**Who needs it**
- We sell automation parts to builders of small machines that clamp, push, lift and eject where length is scarce. They want a compact double-acting air cylinder with a male rod end.
- Volume: 20,000 a year.

**What it must do**
- Size class: 32 mm bore, 10 mm stroke, +1/0 mm.
- Push 563 N at 0.7 MPa, and pull at least 375 N.
- Move a 1 kg load at up to 500 mm/s, and stop it at both ends without outside help, at up to 1.0 MPa.
- Start at 0.05 MPa in both directions, and survive a 1.5 MPa proof test.
- Carry 10 N sideways at the rod's tip. Customers guide anything heavier.

**Room and mass**
- Body no longer than 50 mm. Whole unit no longer than 90 mm with the rod out.
- Cross-section within 50 x 60 mm, transport closures included.
- No more than 300 g.

**What it must fit**
- Four M5 socket screws (ISO 4762) on a 34 mm square, from either end, with heads sunk.
- Two Rc1/8 air ports (JIS B 0203) on one face.
- Customers' fittings with an M14 x 1.5 thread, which must lock in place.
- Customers' magnetic position switches: the 4 mm round kind, and the kind held by an M3 square nut (DIN 562). Some machines leave only one side within reach, so every side must take one kind or the other.

**Conditions**
- Indoor factories, 5 to 60 °C.
- Filtered air with no oil added.
- Ports must arrive clean. Their closures come off by hand.
- Wearing parts can be changed with ordinary hand tools.

**Design reasoning**

**What the air and the load ask for**

1. **Forces.** The 32 mm bore has 804 mm² of area. It pushes 563 N at 0.7 MPa, 804 N at 1.0 MPa and 1,206 N at proof pressure. Each end of the barrel has to hold at least that last figure.

2. **Rod diameter.** The M14 thread has to pass through the rod seal, so the rod must be thicker than 14 mm. A 20 mm rod would pull only π/4 x (32² − 20²) x 0.7 = 343 N, which misses 375 N. A 16 mm rod pulls 422 N.

3. **The blow.** The moving pieces weigh about 125 g. With the load they carry 0.5 x 1.125 x 0.5² = 0.14 J at full speed, while the air still pushes. This blow loads the end closures harder than the proof test does.

**Fitting ports, piston and stops into 43 mm**

4. **One body with the ports in its side.** In a tie-rod cylinder each head must be about 13 mm thick to surround an Rc1/8 thread. Two heads and the 24.1 mm between the metal stop faces make 50 mm before any nuts. I put the ports in the barrel wall instead, beside the end closures, and the body is 43 mm long.

5. **An extruded section.** The body is aluminium 6063-T6. It weighs about 95 g; in steel it would weigh 275 g and, with the rod, break the mass limit. One die gives the 45 mm square, its corner lugs, the switch rails and the port strip. The strip stands 4.5 mm proud. Without it a port would be only 4.5 mm deep, and the tapped length is 7.6 mm.

6. **Switches on every side.** Three faces carry a rail 6 mm wide inside with a 3.8 mm slit, for the M3 square nut. The port face has a 4.2 mm round groove on each side of the strip. The rails lie in 3 mm recesses, so they stay within the square. A 4 mm thick magnet in the piston works the switches.

**Closing a barrel that is open at both ends**

7. **Front: a collar behind a retaining ring.** The collar guides the rod and holds its seal. A DIN 472 ring holds it in a 34 mm mouth, so pliers open the cylinder. The ring bears on 85 mm² of groove wall. I estimate the worst blow at 3.5 kN, which makes 41 MPa there.

8. **Rear: a pressed plate under a caulked lip.** A second ring and gasketed cover would take about 9 mm, as at the front, and the plate's seat takes 4.5 mm. Everything that needs service comes out at the front, so the rear can be permanent. The plate is pressed into a 33 mm seat, and the body's edge is closed over its rim as a lip 1.2 mm thick. I estimate the worst blow here at 3.1 kN, which shears the lip at 3,100 / (π x 33 x 1.2) = 25 MPa.

**Stopping 0.14 J in half a millimetre**

9. **Rubber rings.** Bare metal stops, at an estimated 120 kN/mm, would peak at 804 + √(804² + 2 x 1.2×10⁸ x 0.14) ≈ 6.7 kN. Air cushions with 5 mm pockets would add about 10 mm of body. I use a urethane ring of 95 Shore A at each end, 27 mm across and 1.8 mm thick. It stands 0.6 mm proud of the metal hub that it snaps onto. I estimate a squeeze of 0.4 mm at worst, still to be tested.

10. **Starting off a bumper.** A flat ring could stick and shut the air out. Four slots of 2 x 0.5 mm give 4 mm² of passage, against 3.1 mm² in the air hole.

**Guiding the rod and keeping the air in**

11. **Guide.** The hard-chromed C45 rod runs directly in the anodised 6061-T6 collar, on a land at each side of the seal. The lands span 12.8 mm. With the rod out, 10 N at the tip acts 39.7 mm ahead of them and loads the outer edge with 10 x (39.7 + 12.8) / 12.8 = 41 N. A separate bush would add a piece for little load.

12. **Piston joint.** The 6061-T6 piston pushes on the rod's shoulder. The rod's hollow end is flared to 14 mm, and the piston pulls on it. A nut would need room behind the piston.

13. **Seals.** All three are bought nitrile pieces: a U-ring on the rod, a narrow round-crowned ring on the piston, and an O-ring round the collar. Grease packed at assembly replaces oil in the air.

14. **Air holes.** A 2 mm hole leads from each port floor. Full speed asks for 500 x 804 / 3.14 mm/s = 128 m/s through it. The rear hole sits 1.2 mm behind its port's centre, so that the piston seal stops short of it. The front hole opens into a 33 mm relief, where the seal passes it unsqueezed during assembly.

**How the pieces are made**

- Body: extruded, sawn, bored from both ends, drilled, tapped, honed and hard anodised. The caulking comes after the plate is in.
- Collar, piston and rear plate: turned from bar. Surfaces that must run true share one chucking.
- Rod: turned, threaded, flats milled, ground, chromed and polished.
- Bumpers (urethane) and port plugs (LDPE): injection moulded. One bumper shape serves both ends.
- Bought: retaining ring, seals, magnet, thin M14 nut to lock the customer's fitting, and label.
- There is no wiring. Hose fittings screw into the ports.

**Order of assembly and service**

1. Press the rear plate in with sealing compound, and caulk the lip over an anvil.
2. Press the piston onto the rod with the same compound, and flare the rod's end.
3. Fit magnet, greased piston seal and bumper. Slide the piston into the barrel from the front.
4. Fit rod seal, gasket and bumper to the collar. Ease it over the thread and flats, down into the mouth.
5. Spring the retaining ring in and test for leaks. Add nut, label and plugs.

For service, the nut and the ring come off. All three seals and both bumpers are then free.

**Check against the brief**

- Stroke 10 mm +1/0: met at nominal sizes only, 10.2 mm between the bumpers; about 10.5 mm when the air's steady force squeezes them. The tolerances of ring, collar, piston, bumpers and seats may take off 0.2 mm in all, and have yet to be set and summed.
- Push 563 N: met as the air's force on the piston, which is all that the brief's 32 mm bore can give. Less an estimated 15 N of drag, about 548 N reaches the rod. Pull 375 N: met, 422 N, which leaves 47 N for drag.
- 1 kg at 500 mm/s: to be tested. When the rod is in, the piston's rim covers half of the rear air hole, and clears it only after 1 mm of travel.
- Start at 0.05 MPa: to be tested. Off the front bumper the pull is at least (603 − 193) x 0.05 = 20 N, against an estimated 15 N of seal drag.
- Proof at 1.5 MPa: to be tested. The rear plate and the piston joint seal by press fit and compound alone.
- 10 N at the tip: guide load 41 N; wear to be tested.
- Body 50 mm: met, 43 mm. Overall 90 mm: met, 81.7 mm.
- Section 50 x 60 mm: met, about 45 x 52.5 mm with plugs.
- 300 g: met by estimate, 240 g.
- Screws, ports, rod thread and the fit of the switches: met. An M5 head is 5 mm high in a 7 mm counterbore. Whether the magnet works a switch on every side is to be tested.
- 5 to 60 °C: to be tested, since urethane softens when hot and stiffens when cold.
- Oil-free air: to be tested for life.
- Clean ports: met, one plug in each. The pull by hand is to be tested.
- Service with hand tools: met, with spanners and circlip pliers.
- 20,000 a year: not shown; the machine time for each piece has to be worked out.

Three weak spots stay open. The rear plate and the piston cannot be taken off again, and the buyer has yet to say whether that suits. Only 0.55 mm of metal, and 0.35 mm at the chamfered mouths, stands between the upper counterbores and the round switch grooves, though it holds no pressure. The tolerances must be shown to leave a wall there, or the grooves must move toward the strip. With both ports vented, only seal friction holds the rod. I must ask the buyer whether loads will hang from it, since those need a rod lock, which isn't in the model.

design.py (build123d, millimetres) builds the pieces and their assembly, and ends with product, the parts list, where each made piece names the folder of its shop programs. Its other words: bodies: what moves as one, the first standing still; joins: how the copies of a body hold; joints: a tree, each at 0 in the pose drawn; loose: taken away before the rest moves; flexible: thin and springy; stops: copies that meet at the end of a range; order: each copy with the way it comes from, and how far; show: about six seconds of the product at work; set: formed after fitting; comes_out: pulls right out; yearly: how many are made in a year; spec: the ratings, loads, sizes and flows of such a product; drives: what moves each axis; tools: tool points with their payload.

FILE: design.py
"""Compact double-acting air cylinder: bore 32, stroke 10, male rod end, magnet piston, rubber bumpers.

Round pieces are built along z, which points from the rod end to the rear; the ports look toward +y.
Their profiles are lists of (diameter, z).
"""
from math import cos, hypot, isclose, pi, radians, sin, tan

from build123d import *


BORE = 32
STROKE = 10
TRAVEL = STROKE + 0.2  # from stop to stop, so that the stroke stays within +1/0
EDGE = 0.3  # chamfer on turned edges
LEAD_ANGLE = 30  # of every lead-in that a seal passes
LEAD_SLOPE = tan(radians(LEAD_ANGLE))
RIM_LEAD = 0.35  # length of the lead-in on collar and rear plate
RIM_TAPER = 2 * RIM_LEAD * LEAD_SLOPE

# Body: the extruded section
SIDE = 45
CORNER = 2.5
CORNER_R = 1.5
DIE_R = 0.4
STRIP_W, STRIP_H = 14, 4.5
STRIP_TOP = SIDE / 2 + STRIP_H
RECESS_W, RECESS_DEPTH = 23, 3  # floor between the corner lugs, with flanks at 45 degrees
RAIL_FACES = 3  # both sides and the underside
RAIL_INSIDE, RAIL_SLIT, RAIL_WALL = 6, 3.8, 1  # takes a switch's M3 square nut, DIN 562
RAIL_LIP_R = 0.2  # under the lips, so that the smallest nut bears on their flats
SWITCH_D, SWITCH_SLIT = 4.2, 3.2  # groove for a 4 mm round switch
SWITCH_PITCH, SWITCH_HEIGHT = 20.6, 19.5
BOLT_PITCH, BOLT_HOLE = 34, 5.5  # for four ISO 4762 M5 screws

# Body: what is machined
BODY_L = 33 + STROKE
CBORE_D, CBORE_DEPTH = 9, 7
CBORE_EDGE = 0.2
MOUTH_D = 34
MOUTH_DEPTH = 9  # flat step that holds the collar square
MOUTH_LEAD = 0.9  # leads the gasket in, at the face and again behind the ring groove
MOUTH_LEAD_D = MOUTH_D + 2 * MOUTH_LEAD * LEAD_SLOPE
RELIEF_D, RELIEF_DEPTH = 33, 12.5  # the piston seal passes the front air hole here unsqueezed
BARREL_AT = RELIEF_DEPTH + (RELIEF_D - BORE) / 2 / LEAD_SLOPE  # end of the piston seal's lead-in
RING_GROOVE_D, RING_GROOVE_W, RING_T = 35.7, 1.6, 1.5  # DIN 472, bore 34
RING_AT = 2.5
RAMP_AT = RING_AT + RING_GROOVE_W  # the gasket's second lead-in
COLLAR_AT = RING_AT + RING_T  # air holds the collar against the ring
PLATE_SEAT_D, PLATE_AT = 33, BODY_L - 4.5  # H7 seat of the rear plate, and its step
CAULK_D, CAULK_DEPTH = 35, 1  # recess that the ring punch leaves in the rear face
LIP_D, LIP_T = 31.3, 1.2  # the metal from that recess, closed over the plate's rim
LIP_AT = BODY_L - CAULK_DEPTH - LIP_T
PORT_D, PORT_PITCH = 9.728, 0.907  # Rc1/8, JIS B 0203, which seals in the thread; its 1:16 taper is drawn plain
PORT_THREAD_L = 6.2  # that standard's full thread
PORT_TAPPED = PORT_THREAD_L + 1.5 * PORT_PITCH  # with the tap's lead
PORT_DRILL, PORT_DEPTH = 8.5, 9  # leaves 1 mm over the collar's seat
PORT_SINK_D = 10
PORTS_AT = (10.5, BODY_L - 7.5)
AIR_D = 2
AIR_AT = (PORTS_AT[0], PORTS_AT[1] + 1.2)

# Rear plate: z = 0 is the face that the piston's bumper stops on
PLATE_D = PLATE_SEAT_D + 0.04  # an airtight press fit, 0.07 tight over the anodising
PLATE_RIM_T = LIP_AT - PLATE_AT
PLATE_T = PLATE_RIM_T + LIP_T
PLATE_BACK_D = LIP_D - 0.5  # leaves the lip room to flow

# Bumper, one on a hub of the collar and one on a hub of the piston: z = 0 is the face that lies on its seat
BUMPER_D, BUMPER_T, BUMPER_R = 27, 1.8, 0.2  # urethane, 95 Shore A
BUMPER_PROUD = 0.6  # beyond its hub, so that metal does not meet metal
HUB_D, HUB_L = 20, BUMPER_T - BUMPER_PROUD
HUB_GROOVE_D, HUB_GROOVE_W = 19, 0.7  # the bumper's lip snaps into it
BUMPER_BORE, BUMPER_LIP_T = HUB_D + 0.4, HUB_GROOVE_W - 0.1
VENTS, VENT_W, VENT_DEPTH = 4, 2, 0.5  # slots that let air across the bumper at its stop

# Collar: z = 0 is the face under the retaining ring
ROD_BORE = 16
BOSS_D, BOSS_H, BOSS_R = 21, 3.3, 0.5
FLANGE_D = MOUTH_D - 0.08
SEAT_PLAY = 0.1  # end play that lets the ring snap in
FLANGE_L = MOUTH_DEPTH - COLLAR_AT - SEAT_PLAY
SPIGOT_D, SPIGOT_END = 28, 9.2  # it seats the front bumper, and air from the front port passes round it
COLLAR_L = SPIGOT_END + HUB_L
GUIDE_LEAD = 0.6
GASKET_ID, GASKET_CORD = 31.5, 1.5
GASKET_GROOVE_D, GASKET_GROOVE_W, GASKET_GROOVE_AT = 31.6, 2, 1.6  # squeezes it by 20 %
CUP_GROOVE_D, CUP_GROOVE_W, CUP_GROOVE_AT = 21, 4.5, 1.2  # for the rod seal

# Rod seal, at its free size
CUP_L, CUP_HEEL_L = 4.2, 2.5
CUP_HEEL_GAP, CUP_PRESS = 0.05, 0.25  # the heel stands clear, each lip presses
CUP_LIP, CUP_R = 0.65, 0.15

# Piston: z = 0 is the face that stops on the collar's bumper
PISTON_D = BORE - 0.2
PISTON_AT = COLLAR_AT + COLLAR_L + BUMPER_PROUD  # rod out
PISTON_L = PLATE_AT - PISTON_AT - TRAVEL - BUMPER_PROUD
PISTON_RIM_L = PISTON_L - HUB_L  # its end seats the rear bumper
MAGNET_OD, MAGNET_ID, MAGNET_T, MAGNET_SPLIT = 31, 24, 4, 0.5
MAGNET_GROOVE_AT, MAGNET_GROOVE_W = 2, MAGNET_T + 0.1
SEAL_GROOVE_D, SEAL_GROOVE_W, SEAL_GROOVE_AT = 25, 2.6, 7.5
SOCKET_DEPTH, TENON_HOLE = 6, 12  # the rod's shoulder seats in the socket
FLARE_D, FLARE_L = 14, 2

# Piston seal, at its free size
SEAL_H = 3.9  # squeezed by 10 %, so that the greased piston starts under 0.5 bar
SEAL_FOOT_W, SEAL_FOOT_H, SEAL_CROWN_W = 2.4, 1.1, 1.5
SEAL_RIBS, SEAL_RIB_W, SEAL_RIB_H = 12, 1.5, 3.2  # air passes between the ribs

# Rod: z = 0 is the tip
ROD_D = ROD_BORE - 0.08  # 16 f8 over the chrome
ROD_OUT = 28.5 + TRAVEL  # tip ahead of the body, rod out
THREAD_D, THREAD_PITCH, THREAD_L = 14, 1.5, 20.5  # M14 x 1.5, ISO 261
TIP_CHAMFER = 1.2
NECK_D, ROD_END_L = 13, 23.5
THREAD_RUN_OUT = (THREAD_D - NECK_D) / 2 / LEAD_SLOPE
ROD_LEAD = (ROD_D - NECK_D) / 2 / LEAD_SLOPE
FLATS_AF, FLATS_L = 14 - 0.15, 5  # for a 14 mm spanner, ISO 691
FLATS_END = ROD_END_L + FLATS_L
FLATS_STEP = 0.3  # from here, well under the rod seal's lip, each flat runs out in a lead-in
SHOULDER_AT = ROD_OUT + PISTON_AT + SOCKET_DEPTH
ROD_L = ROD_OUT + PISTON_AT + PISTON_L
TENON_D = TENON_HOLE + 0.03  # an airtight press fit
TENON_PROUD = 0.2  # metal for the flare
HOLLOW_D, HOLLOW_DEPTH, HOLLOW_POINT = 9, 2.5, 140  # drilled in the tenon's end, which leaves a thin lip to flare
HOLLOW_TIP_AT = ROD_L - HOLLOW_DEPTH - HOLLOW_D / 2 / tan(radians(HOLLOW_POINT / 2))

# Rod nut: thin nut M14 x 1.5, JIS B 1181 class 3; it locks whatever the user screws onto the rod
NUT_AF, NUT_T = 22, 8
NUT_FACE_D, NUT_BEVEL = 21, 30
NUT_SINK = 0.5

# Retaining ring DIN 472, as fitted
RING_BACK_W, RING_TIP_W = 3.3, 1.8
RING_LUG_H, RING_HOLE_D, RING_HOLE_R = 5.4, 2.5, 15
RING_GAP_ANGLE, RING_LUG_ANGLE, RING_CORNER_R = 32, 26, 0.5

# Port plug: z = 0 is the underside of its head
PLUG_HEAD_D, PLUG_HEAD_H = 12.5, 3
PLUG_STEM_D, PLUG_STEM_L = 9, 4.5  # the crests of the port's thread bite into it
PLUG_WALL, PLUG_DRAFT, PLUG_R = 1, 3, 0.4
PLUG_TAPER = 2 * tan(radians(PLUG_DRAFT))

# Label
LABEL_L, LABEL_SPAN, LABEL_R, LABEL_T = 20, 10.5, 1.2, 0.1  # the span runs straight from edge to edge

ROD_TURN, NUT_TURN, RING_TURN = -20, 14, -8
NUT_FROM_TIP = 7.2


def half_section(profile):
    """The face that a list of (diameter, z) encloses, beside the axis."""
    with BuildSketch(Plane.XZ) as section:
        with BuildLine():
            Polyline([(d / 2, z) for d, z in profile], close=True)
        make_face()
    return section.sketch


def band(inner_d, outer_d, at, width):
    """The half section of a plain ring or groove."""
    return half_section([(inner_d, at), (outer_d, at), (outer_d, at + width), (inner_d, at + width)])


def bolt_square():
    return GridLocations(BOLT_PITCH, BOLT_PITCH, 2, 2)


def envelope():
    """The square that the four corner lugs span."""
    with BuildSketch() as square:
        Rectangle(SIDE, SIDE)
        chamfer(square.vertices(), CORNER)
        fillet(square.vertices(), CORNER_R)
    return square.sketch


def sharp_corners(sketch):
    """The vertices at which two edges of a sketch meet at an angle."""
    def kinked(vertex):
        ways = [edge.tangent_at(end) for edge in sketch.edges() for end in (0, 1)
                if (edge.position_at(end) - Vector(vertex)).length < 1e-4]
        return ways[0].cross(ways[1]).length > 0.01
    return [vertex for vertex in sketch.vertices() if kinked(vertex)]


def body_section(bore):
    """The extrusion: corner lugs, three switch rails, and the port strip between two switch grooves."""
    outward, upward = (Align.MIN, Align.CENTER), (Align.CENTER, Align.MIN)
    floors = PolarLocations(SIDE / 2 - RECESS_DEPTH, RAIL_FACES, 180, 90 * RAIL_FACES).locations
    under_lips = hypot(SIDE / 2 - RAIL_WALL, RAIL_SLIT / 2)
    with BuildSketch() as section:
        add(envelope())
        with Locations(floors):
            Trapezoid(RECESS_W + 2 * RECESS_DEPTH, RECESS_DEPTH, 45, rotation=90,
                      align=(Align.CENTER, Align.MAX), mode=Mode.SUBTRACT)
        fillet(sharp_corners(section), CORNER_R)
        with Locations(floors):
            Rectangle(RECESS_DEPTH, RAIL_INSIDE + 2 * RAIL_WALL, align=outward)
            Rectangle(RECESS_DEPTH - RAIL_WALL, RAIL_INSIDE, align=outward, mode=Mode.SUBTRACT)
            Rectangle(RECESS_DEPTH, RAIL_SLIT, align=outward, mode=Mode.SUBTRACT)
        fillet([corner for corner in section.vertices() if isclose(hypot(corner.X, corner.Y), under_lips)], RAIL_LIP_R)
        Rectangle(STRIP_W, STRIP_TOP, align=upward)
        with Locations((0, SWITCH_HEIGHT)), GridLocations(SWITCH_PITCH, 0, 2, 1):
            Circle(SWITCH_D / 2, mode=Mode.SUBTRACT)
            Rectangle(SWITCH_SLIT, SWITCH_D, align=upward, mode=Mode.SUBTRACT)
        fillet(sharp_corners(section), DIE_R)
        Circle(bore / 2, mode=Mode.SUBTRACT)
    return section.sketch


def make_body(caulked=True):
    """With its lip caulked over the rear plate, or with the plate's seat still open."""
    with BuildPart() as body:
        extrude(body_section(BORE), BODY_L)
        # Collar seat, relief and the piston seal's lead-in
        revolve(half_section([(0, 0), (MOUTH_LEAD_D, 0), (MOUTH_D, MOUTH_LEAD), (MOUTH_D, MOUTH_DEPTH), (RELIEF_D, MOUTH_DEPTH),
                              (RELIEF_D, RELIEF_DEPTH), (BORE, BARREL_AT), (0, BARREL_AT)]), mode=Mode.SUBTRACT)
        # Ring groove, with a ramp for the gasket on its unloaded wall
        revolve(band(BORE, RING_GROOVE_D, RING_AT, RING_GROOVE_W), mode=Mode.SUBTRACT)
        revolve(half_section([(0, RAMP_AT), (MOUTH_LEAD_D, RAMP_AT), (MOUTH_D, RAMP_AT + MOUTH_LEAD), (0, RAMP_AT + MOUTH_LEAD)]),
                mode=Mode.SUBTRACT)
        # Rear plate seat
        revolve(half_section([(0, PLATE_AT), (PLATE_SEAT_D, PLATE_AT), (PLATE_SEAT_D, BODY_L - EDGE),
                              (PLATE_SEAT_D + 2 * EDGE, BODY_L), (0, BODY_L)]), mode=Mode.SUBTRACT)
        if caulked:
            revolve(band(BORE, CAULK_D, BODY_L - CAULK_DEPTH, CAULK_DEPTH), mode=Mode.SUBTRACT)
            revolve(band(LIP_D, CAULK_D, LIP_AT, LIP_T))
        # Mounting holes, counterbored from both ends
        for end in (Plane.XY.reverse(), Plane.XY.offset(BODY_L)):
            with Locations(end), bolt_square():
                CounterBoreHole(BOLT_HOLE / 2, CBORE_D / 2, CBORE_DEPTH)
                CounterSinkHole(CBORE_D / 2, CBORE_D / 2 + CBORE_EDGE, CBORE_DEPTH, 90)
        # Ports, each with an air hole in its floor
        with Locations([Plane((0, STRIP_TOP, z), z_dir=(0, 1, 0)) for z in PORTS_AT]):
            Hole(PORT_DRILL / 2, PORT_DEPTH)
            CounterSinkHole(PORT_D / 2, PORT_SINK_D / 2, PORT_TAPPED, 90)
        with Locations([Plane((0, STRIP_TOP, z), z_dir=(0, 1, 0)) for z in AIR_AT]):
            Hole(AIR_D / 2, STRIP_TOP)
    return body.part


def rims(part, diameter, *heights):
    """A part's circular edges of that diameter, at those heights."""
    return [edge for edge in part.edges().filter_by(GeomType.CIRCLE)
            if abs(edge.radius - diameter / 2) < 1e-4 and any(abs(edge.arc_center.Z - z) < 1e-4 for z in heights)]


def make_rear_plate():
    """A turned disc whose rim is stepped down to lie under the body's lip."""
    with BuildPart() as plate:
        revolve(half_section([(0, 0), (PLATE_D - RIM_TAPER, 0), (PLATE_D, RIM_LEAD), (PLATE_D, PLATE_RIM_T),
                              (PLATE_BACK_D, PLATE_RIM_T), (PLATE_BACK_D, PLATE_T), (0, PLATE_T)]))
    return plate.part


def bumper_hub(bore, seat):
    """The half section of the hub that a bumper snaps onto: a groove at the seat, then a bead with a lead-in."""
    bead, end = seat + HUB_GROOVE_W, seat + HUB_L
    return half_section([(bore, seat), (HUB_GROOVE_D, seat), (HUB_GROOVE_D, bead), (HUB_D, bead),
                         (HUB_D, end - EDGE), (HUB_D - 2 * EDGE, end), (bore, end)])


def make_bumper():
    """A ring with a lip in its bore, and air slots across the face that is struck."""
    with BuildPart() as bumper:
        revolve(band(HUB_GROOVE_D, BUMPER_D, 0, BUMPER_T))
        revolve(band(0, BUMPER_BORE, BUMPER_LIP_T, BUMPER_T), mode=Mode.SUBTRACT)
        chamfer(rims(bumper, HUB_GROOVE_D, 0), EDGE)
        fillet(rims(bumper, BUMPER_D, BUMPER_T) + rims(bumper, BUMPER_BORE, BUMPER_LIP_T, BUMPER_T), BUMPER_R)
        with BuildSketch(Plane.XY.offset(BUMPER_T)), PolarLocations(0, VENTS, 180 / VENTS):
            Rectangle(BUMPER_D, VENT_W, align=(Align.MIN, Align.CENTER))
        extrude(amount=-VENT_DEPTH, mode=Mode.SUBTRACT)
    return bumper.part


def make_collar():
    with BuildPart() as collar:
        revolve(half_section([(ROD_BORE, -BOSS_H), (BOSS_D, -BOSS_H), (BOSS_D, 0), (FLANGE_D, 0), (FLANGE_D, FLANGE_L - RIM_LEAD),
                              (FLANGE_D - RIM_TAPER, FLANGE_L), (SPIGOT_D, FLANGE_L), (SPIGOT_D, SPIGOT_END), (ROD_BORE, SPIGOT_END)]))
        revolve(bumper_hub(ROD_BORE, SPIGOT_END))
        fillet(rims(collar, BOSS_D, 0) + rims(collar, SPIGOT_D, FLANGE_L), BOSS_R)
        chamfer(rims(collar, BOSS_D, -BOSS_H) + rims(collar, ROD_BORE, -BOSS_H)
                + rims(collar, FLANGE_D, 0) + rims(collar, SPIGOT_D, SPIGOT_END), EDGE)
        chamfer(rims(collar, ROD_BORE, COLLAR_L), GUIDE_LEAD)
        revolve(band(GASKET_GROOVE_D, MOUTH_D, GASKET_GROOVE_AT, GASKET_GROOVE_W), mode=Mode.SUBTRACT)
        revolve(band(0, CUP_GROOVE_D, CUP_GROOVE_AT, CUP_GROOVE_W), mode=Mode.SUBTRACT)
    return collar.part


def make_piston():
    with BuildPart() as piston:
        revolve(band(TENON_HOLE, PISTON_D, 0, PISTON_RIM_L))
        revolve(bumper_hub(TENON_HOLE, PISTON_RIM_L))
        # Socket for the rod, and the countersink that its end is flared into
        revolve(band(0, ROD_BORE, 0, SOCKET_DEPTH), mode=Mode.SUBTRACT)
        revolve(half_section([(TENON_HOLE, PISTON_L - FLARE_L), (FLARE_D, PISTON_L), (TENON_HOLE, PISTON_L)]), mode=Mode.SUBTRACT)
        chamfer(rims(piston, PISTON_D, 0, PISTON_RIM_L) + rims(piston, ROD_BORE, 0)
                + rims(piston, TENON_HOLE, SOCKET_DEPTH), EDGE)
        revolve(band(MAGNET_ID, BORE, MAGNET_GROOVE_AT, MAGNET_GROOVE_W), mode=Mode.SUBTRACT)
        revolve(band(SEAL_GROOVE_D, BORE, SEAL_GROOVE_AT, SEAL_GROOVE_W), mode=Mode.SUBTRACT)
    return piston.part


def make_rod(flared=True):
    """With the hollow end of its tenon flared into the piston, or still straight."""
    if flared:
        root = ROD_L - FLARE_L
        lip = [(TENON_D, root), (FLARE_D, ROD_L), (HOLLOW_D + FLARE_D - TENON_D, ROD_L), (HOLLOW_D, root)]
    else:
        end = ROD_L + TENON_PROUD
        lip = [(TENON_D, end - EDGE), (TENON_D - 2 * EDGE, end), (HOLLOW_D, end)]
    tenon = [(TENON_D, SHOULDER_AT), *lip, (HOLLOW_D, ROD_L - HOLLOW_DEPTH), (0, HOLLOW_TIP_AT)]
    ramp_af = FLATS_AF + 2 * FLATS_STEP
    flat = half_section([(FLATS_AF, ROD_END_L), (FLATS_AF, FLATS_END), (ramp_af, FLATS_END),
                         (ROD_BORE, FLATS_END + (ROD_BORE - ramp_af) / 2 / LEAD_SLOPE), (ROD_BORE, ROD_END_L)])
    with BuildPart() as rod:
        revolve(half_section([(0, 0), (THREAD_D, 0), (THREAD_D, THREAD_L), (NECK_D, THREAD_L + THREAD_RUN_OUT),
                              (NECK_D, ROD_END_L), (ROD_D, ROD_END_L + ROD_LEAD), (ROD_D, SHOULDER_AT), *tenon]))
        chamfer(rims(rod, THREAD_D, 0), TIP_CHAMFER)
        chamfer(rims(rod, ROD_D, SHOULDER_AT), EDGE)
        for turn in (0, 180):
            extrude(flat.rotate(Axis.Z, turn), ROD_D / 2, both=True, mode=Mode.SUBTRACT)
    return rod.part


def make_rod_seal():
    """U-ring: the heel stands on z = 0 and the lips open toward the pressure."""
    heel_in, heel_out = ROD_BORE + 2 * CUP_HEEL_GAP, CUP_GROOVE_D
    lip_in, lip_out = ROD_BORE - 2 * CUP_PRESS, CUP_GROOVE_D + 2 * CUP_PRESS
    with BuildPart() as seal:
        revolve(half_section([(heel_in, 0), (heel_out, 0), (heel_out, CUP_HEEL_L), (lip_out, CUP_L),
                              (lip_out - 2 * CUP_LIP, CUP_L), ((lip_in + lip_out) / 2, CUP_HEEL_L),
                              (lip_in + 2 * CUP_LIP, CUP_L), (lip_in, CUP_L), (heel_in, CUP_HEEL_L)]))
        fillet(rims(seal, heel_in, 0) + rims(seal, heel_out, 0) + rims(seal, (lip_in + lip_out) / 2, CUP_HEEL_L), CUP_R)
    return seal.part


def make_piston_seal():
    """A wide foot, a narrow blade with a round crown, and ribs on both flanks; z = 0 is its middle."""
    root, outward = SEAL_GROOVE_D / 2, (Align.MIN, Align.CENTER)
    with BuildPart() as seal:
        with BuildSketch(Plane.XZ):
            with Locations((root, 0)):
                Rectangle(SEAL_FOOT_H, SEAL_FOOT_W, align=outward)
                Rectangle(SEAL_H - SEAL_CROWN_W / 2, SEAL_CROWN_W, align=outward)
            with Locations((root + SEAL_H - SEAL_CROWN_W / 2, 0)):
                Circle(SEAL_CROWN_W / 2)
        revolve()
        with BuildSketch(), PolarLocations(root + SEAL_FOOT_H / 2, SEAL_RIBS, 180 / SEAL_RIBS):
            Rectangle(SEAL_RIB_H - SEAL_FOOT_H / 2, SEAL_RIB_W, align=outward)
        extrude(amount=SEAL_FOOT_W / 2, both=True)
    return seal.part


def make_gasket():
    with BuildPart() as gasket:
        Torus((GASKET_ID + GASKET_CORD) / 2, GASKET_CORD / 2)
    return gasket.part


def make_magnet():
    """Split, so that it opens over the piston's rim."""
    with BuildPart() as magnet:
        with BuildSketch():
            Circle(MAGNET_OD / 2)
            Circle(MAGNET_ID / 2, mode=Mode.SUBTRACT)
            Rectangle(MAGNET_OD, MAGNET_SPLIT, align=(Align.MIN, Align.CENTER), mode=Mode.SUBTRACT)
        extrude(amount=MAGNET_T)
    return magnet.part


def make_retaining_ring():
    """Sprung into its groove, with its gap toward -y."""
    outer, gap = RING_GROOVE_D / 2, RING_GAP_ANGLE / 2

    def from_gap(radius, angle):
        return radius * sin(radians(angle)), -radius * cos(radians(angle))

    def sector(angle):
        return (0, 0), from_gap(2 * outer, -angle), from_gap(2 * outer, angle)

    with BuildPart() as ring:
        with BuildSketch() as flat:
            Circle(outer)
            with Locations((0, (RING_TIP_W - RING_BACK_W) / 2)):  # it thins toward its lugs
                Circle(outer - (RING_BACK_W + RING_TIP_W) / 2, mode=Mode.SUBTRACT)
            Polygon(*sector(gap + RING_LUG_ANGLE), align=None)
            Circle(outer, mode=Mode.INTERSECT)
            Circle(outer - RING_LUG_H, mode=Mode.SUBTRACT)
            Polygon(*sector(gap), align=None, mode=Mode.SUBTRACT)
            fillet(sharp_corners(flat), RING_CORNER_R)
            with Locations([from_gap(RING_HOLE_R, side * (gap + RING_LUG_ANGLE / 2)) for side in (-1, 1)]):
                Circle(RING_HOLE_D / 2, mode=Mode.SUBTRACT)
        extrude(amount=RING_T)
    return ring.part


def make_rod_nut():
    over_corners = NUT_AF / cos(radians(30)) + 1
    bevel = (over_corners - NUT_FACE_D) / 2 * tan(radians(NUT_BEVEL))
    with BuildPart() as nut:
        with BuildSketch():
            RegularPolygon(NUT_AF / 2, 6, major_radius=False)
        extrude(amount=NUT_T)
        revolve(half_section([(THREAD_D, 0), (NUT_FACE_D, 0), (over_corners, bevel), (over_corners, NUT_T - bevel),
                              (NUT_FACE_D, NUT_T), (THREAD_D, NUT_T)]), mode=Mode.INTERSECT)
        chamfer(rims(nut, THREAD_D, 0, NUT_T), NUT_SINK)
    return nut.part


def plug_hollow():
    """The half section of the plug's dish and of the hollow in its stem."""
    dish_d, hollow_d = PLUG_HEAD_D - 2 * PLUG_WALL - PLUG_TAPER * PLUG_HEAD_H, PLUG_STEM_D - 2 * PLUG_WALL
    floor = PLUG_WALL - PLUG_STEM_L
    return half_section([(0, floor), (hollow_d + PLUG_TAPER * floor, floor), (hollow_d + PLUG_TAPER * PLUG_WALL, PLUG_WALL),
                         (dish_d - PLUG_TAPER * (PLUG_HEAD_H - PLUG_WALL), PLUG_WALL), (dish_d, PLUG_HEAD_H), (0, PLUG_HEAD_H)])


def make_port_plug():
    with BuildPart() as plug:
        revolve(half_section([(0, -PLUG_STEM_L), (PLUG_STEM_D - PLUG_TAPER * PLUG_STEM_L, -PLUG_STEM_L), (PLUG_STEM_D, 0),
                              (PLUG_HEAD_D, 0), (PLUG_HEAD_D - PLUG_TAPER * PLUG_HEAD_H, PLUG_HEAD_H), (0, PLUG_HEAD_H)]))
        revolve(plug_hollow(), mode=Mode.SUBTRACT)
        parting_line = rims(plug, PLUG_HEAD_D, 0)
        fillet([edge for edge in plug.edges().filter_by(GeomType.CIRCLE) if edge not in parting_line], PLUG_R)
    return plug.part


def make_label():
    """Film that lies round one corner lug; z = 0 is its middle."""
    over_corner = Plane((-SIDE / 2, SIDE / 2, 0), x_dir=(0, 0, 1), z_dir=(1, -1, 0))
    with BuildPart() as label:
        with BuildSketch():
            add(envelope())
            offset(amount=LABEL_T)
            add(envelope(), mode=Mode.SUBTRACT)
        extrude(amount=LABEL_L, both=True)
        with BuildSketch(over_corner):
            RectangleRounded(LABEL_L, LABEL_SPAN, LABEL_R)
        extrude(amount=LABEL_SPAN, mode=Mode.INTERSECT)
    return label.part


AXIS_Z = SIDE / 2
PORT_Z = AXIS_Z + STRIP_TOP


def on_axis(depth, turn=0):
    """The place on the bore's axis so far behind the body's front face."""
    return Location(Plane.YZ) * Location((0, AXIS_Z, depth), (0, 0, turn))


if __name__ == "__main__":
    bumper, port_plug = make_bumper(), make_port_plug()
    assembly = Compound(children=[
        on_axis(0) * make_body(),  # Body-1
        on_axis(PLATE_AT) * make_rear_plate(),  # Rear plate-1
        on_axis(COLLAR_AT) * make_collar(),  # Collar-1
        on_axis(COLLAR_AT + GASKET_GROOVE_AT + GASKET_GROOVE_W / 2) * make_gasket(),  # Gasket-1
        on_axis(COLLAR_AT + CUP_GROOVE_AT) * make_rod_seal(),  # Rod seal-1
        on_axis(RING_AT, RING_TURN) * make_retaining_ring(),  # Retaining ring-1
        on_axis(-ROD_OUT, ROD_TURN) * make_rod(),  # Rod-1
        on_axis(PISTON_AT) * make_piston(),  # Piston-1
        on_axis(PISTON_AT + MAGNET_GROOVE_AT) * make_magnet(),  # Magnet-1
        on_axis(PISTON_AT + SEAL_GROOVE_AT + SEAL_GROOVE_W / 2) * make_piston_seal(),  # Piston seal-1
        on_axis(COLLAR_AT + SPIGOT_END) * bumper,  # Bumper-1
        on_axis(PISTON_AT + PISTON_RIM_L) * bumper,  # Bumper-2
        on_axis(NUT_FROM_TIP - ROD_OUT, NUT_TURN) * make_rod_nut(),  # Rod nut-1
        on_axis(BODY_L / 2) * make_label(),  # Label-1
        *[Location((x, 0, PORT_Z)) * port_plug for x in PORTS_AT],  # Port plug
    ])

OUT, BACK, UP = [-1, 0, 0], [1, 0, 0], [0, 0, 1]
TIP = [-ROD_OUT, 0, AXIS_Z]
PLUG_LIFT = 15
NUT_RANGE = [360 * way / THREAD_PITCH for way in (NUT_FROM_TIP + NUT_T - THREAD_L, NUT_FROM_TIP + NUT_T)]  # thread's end to off
RATED_BAR, MOST_BAR, PROOF_BAR = 7, 10, 15
PUSH, PULL = (pi / 40 * (BORE ** 2 - d ** 2) for d in (0, ROD_BORE))  # newtons a bar
CHAMBER_Z = AXIS_Z + (BORE + BUMPER_D) / 4  # in the barrel, under the air holes

product = {
    "name": "Compact air cylinder, bore 32, stroke 10",
    "yearly": 20000,
    "pieces": {
        "Body": {"folder": "body", "material": "aluminium 6063-T6", "finish": "anodised aluminium", "set": True,
                 "threads": [{"male": False, "d": PORT_D, "pitch": PORT_PITCH, "taper": "1:16", "from": [0, STRIP_TOP, z],
                              "to": [0, STRIP_TOP - PORT_THREAD_L, z]} for z in PORTS_AT]},
        "Rear plate": {"folder": "rear_plate", "material": "aluminium 6061-T6", "finish": "anodised aluminium"},
        "Collar": {"folder": "collar", "material": "aluminium 6061-T6", "finish": "anodised aluminium"},
        "Piston": {"folder": "piston", "material": "aluminium 6061-T6", "finish": "aluminium"},
        "Rod": {"folder": "rod", "material": "steel C45", "finish": "#7a766e hard chrome", "set": True,
                "threads": [{"male": True, "d": THREAD_D, "pitch": THREAD_PITCH, "from": [0, 0, 0], "to": [0, 0, THREAD_L]}]},
        "Bumper": {"folder": "bumper", "material": "TPU", "finish": "#d8c690 plastic"},
        "Port plug": {"folder": "port_plug", "material": "LDPE", "finish": "#12602a plastic"},
        "Rod nut": {"bought": "thin hexagon nut M14 x 1.5, JIS B 1181 class 3, nickel plated", "material": "steel",
                    "finish": "nickel steel", "grams": 17,
                    "threads": [{"male": False, "d": THREAD_D, "pitch": THREAD_PITCH, "from": [0, 0, 0], "to": [0, 0, NUT_T]}]},
        "Retaining ring": {"bought": "bore circlip DIN 472 34 x 1.5, groove 35.7 x 1.6", "material": "spring steel",
                           "finish": "blackened spring steel", "grams": 3.3, "flexible": True},
        "Gasket": {"bought": f"ORING {GASKET_ID}x{GASKET_CORD}", "material": "rubber NBR", "finish": "black rubber"},
        "Rod seal": {"bought": "pneumatic rod seal 16 x 21 x 4.2, NBR u-cup, 16 bar", "material": "rubber NBR",
                     "finish": "black rubber", "grams": 0.7},
        "Piston seal": {"bought": "pneumatic piston seal 32 x 25 x 2.4, NBR, double-acting, 16 bar", "material": "rubber NBR",
                        "finish": "black rubber", "grams": 0.8},
        "Magnet": {"bought": "split ring magnet 31 x 24 x 4, rubber-bonded ferrite, magnetised along",
                   "material": "rubber NBR, ferrite filled", "finish": "#4a3c34 rubber", "grams": 4.4},
        "Label": {"bought": "self-adhesive polyester label 20 x 13", "material": "PET", "finish": "#8c8884 plastic", "grams": 0.04},
    },
    "bodies": {
        "frame": ["Body-1", "Rear plate-1", "Collar-1", "Gasket-1", "Rod seal-1", "Bumper-1", "Retaining ring-1", "Label-1"],
        "rod": ["Rod-1", "Piston-1", "Magnet-1", "Piston seal-1", "Bumper-2"],
        "nut": ["Rod nut-1"],
        "front plug": ["Port plug-1"],
        "rear plug": ["Port plug-2"],
    },
    # Rear plate and tenon are airtight by their press fits; the caulked lip and the flare carry the loads.
    "joins": [["Rear plate-1", "Body-1", "press"], ["Body-1", "Rear plate-1", "stake"],
              ["Rod-1", "Piston-1", "press"], ["Rod-1", "Piston-1", "stake"], ["Label-1", "Body-1", "glue"],
              ["Bumper-1", "Collar-1", "snap"], ["Bumper-2", "Piston-1", "snap"]],
    "joints": [
        # The rod also spins in the bore, without end and without a drive.
        {"name": "stroke", "type": "turn-slide", "on": "frame", "moves": "rod", "at": [0, 0, AXIS_Z], "axis": OUT, "range": [-TRAVEL, 0]},
        {"name": "nut", "type": "screw", "on": "rod", "moves": "nut", "at": TIP, "axis": OUT, "pitch": THREAD_PITCH,
         "range": NUT_RANGE, "comes_out": True},
        # The shipping plugs stick in the ports, and are pulled out before the hoses go on.
        *[{"name": name, "type": "slide", "on": "frame", "moves": name, "at": [x, 0, PORT_Z], "axis": UP,
           "range": [0, PLUG_LIFT], "loose": True} for name, x in zip(("front plug", "rear plug"), PORTS_AT)],
    ],
    "stops": [{"joint": "stroke.slide", "at": 0, "between": ["Piston-1", "Bumper-1"]},
              {"joint": "stroke.slide", "at": -TRAVEL, "between": ["Bumper-2", "Rear plate-1"]}],
    # Supply: filtered air at 0.5 to 10 bar from the machine's five-port valve; the rear port extends, the front port retracts.
    # It is greased for life with 1 g of lithium soap grease, NLGI 2, so the air needs no oil.
    # The cylinder has no electrics and no cables: its magnet works switches that the user fits to a rail or groove.
    # Rated and peak are the push at 7 and 10 bar; the pull is three quarters of it
    "drives": [{"joint": "stroke.slide", "by": ["Body-1", "Piston-1"], "rated": round(RATED_BAR * PUSH),
                "peak": round(MOST_BAR * PUSH), "speed": 500, "brake": False}],
    "tools": [{"on": "Rod-1", "at": TIP, "payload_kg": 1}],  # at full speed, stopped by the bumpers
    "order": [
        {"put": ["Body-1"]},
        {"put": ["Rear plate-1"], "from": BACK, "travel": 10},  # primed, pressed in wet with sealant, caulked over an anvil
        {"group": "piston and rod", "steps": [
            {"put": ["Piston-1"]},
            {"put": ["Rod-1"], "from": OUT, "travel": 20},  # primed, pressed in wet with sealant, flared
            {"put": ["Magnet-1"], "from": BACK, "travel": 20},  # opened at its split on the way
            {"put": ["Piston seal-1"], "from": BACK, "travel": 15},  # greased, and its groove too
            {"put": ["Bumper-2"], "from": BACK, "travel": 10}]},  # lip first, over the hub's bead
        {"put": ["@piston and rod"], "from": OUT, "travel": 40},  # into the greased barrel
        {"group": "sealed collar", "steps": [
            {"put": ["Collar-1"]},
            {"put": ["Rod seal-1"], "from": OUT, "travel": 15},  # its hollow full of grease; folded on the way
            {"put": ["Gasket-1"], "from": BACK, "travel": 15},  # greased
            {"put": ["Bumper-1"], "from": BACK, "travel": 10}]},  # lip first, over the hub's bead
        {"put": ["@sealed collar"], "from": OUT, "travel": 60},  # guide, rod end and flats greased
        {"put": ["Retaining ring-1"], "from": OUT, "travel": 45},  # closed with pliers on the way
        {"put": ["Rod nut-1"], "from": OUT, "travel": 20},
        {"put": ["Label-1"], "from": [0, -1, 1], "travel": 15},
        {"put": ["Port plug-1", "Port plug-2"], "from": UP, "travel": 10},
    ],
    "show": [
        {"move": {"front plug": PLUG_LIFT, "rear plug": PLUG_LIFT}, "seconds": 1},
        *[{"move": {"stroke.slide": to}, "seconds": 0.7} for to in (-TRAVEL, 0) * 3],
        {"move": {"front plug": 0, "rear plug": 0}, "seconds": 1},
    ],
    "spec": {
        "size": [ROD_OUT + BODY_L, SIDE, PORT_Z + PLUG_HEAD_H],
        "grams": 240,
        "mates": [["Body-1", "Rc1/8"], ["Body-1", f"holes {BOLT_PITCH}"], ["Rod-1", f"M{THREAD_D}x{THREAD_PITCH}"]],
        "work": [{"drive": "stroke.slide", "by": "fluid", "out": "stroke.slide", "travel": STROKE,
                  "newtons": round(0.7 * RATED_BAR * PUSH), "rated": round(RATED_BAR * PUSH)}],  # a moving load takes 70 % at most
        "loads": [{"in": "Body-1", "bar": PROOF_BAR},
                  {"on": "Piston-1", "newtons": round(PROOF_BAR * PUSH), "way": OUT},
                  {"on": "Rear plate-1", "newtons": round(PROOF_BAR * PUSH), "way": BACK},
                  {"on": "Rod-1", "newtons": round(MOST_BAR * PULL), "way": OUT, "at": TIP},
                  {"on": "Rod-1", "newtons": 10, "way": [0, 0, -1], "at": TIP}],
        "flows": [{"of": "air", "bar": MOST_BAR, "in": [port, 0, PORT_Z - PORT_THREAD_L], "out": [hole, 0, CHAMBER_Z],
                   "open": {"stroke.slide": start}, "bore": 1.8}  # what full speed needs
                  for port, hole, start in zip(PORTS_AT, AIR_AT, (0, -TRAVEL))],
    },
}
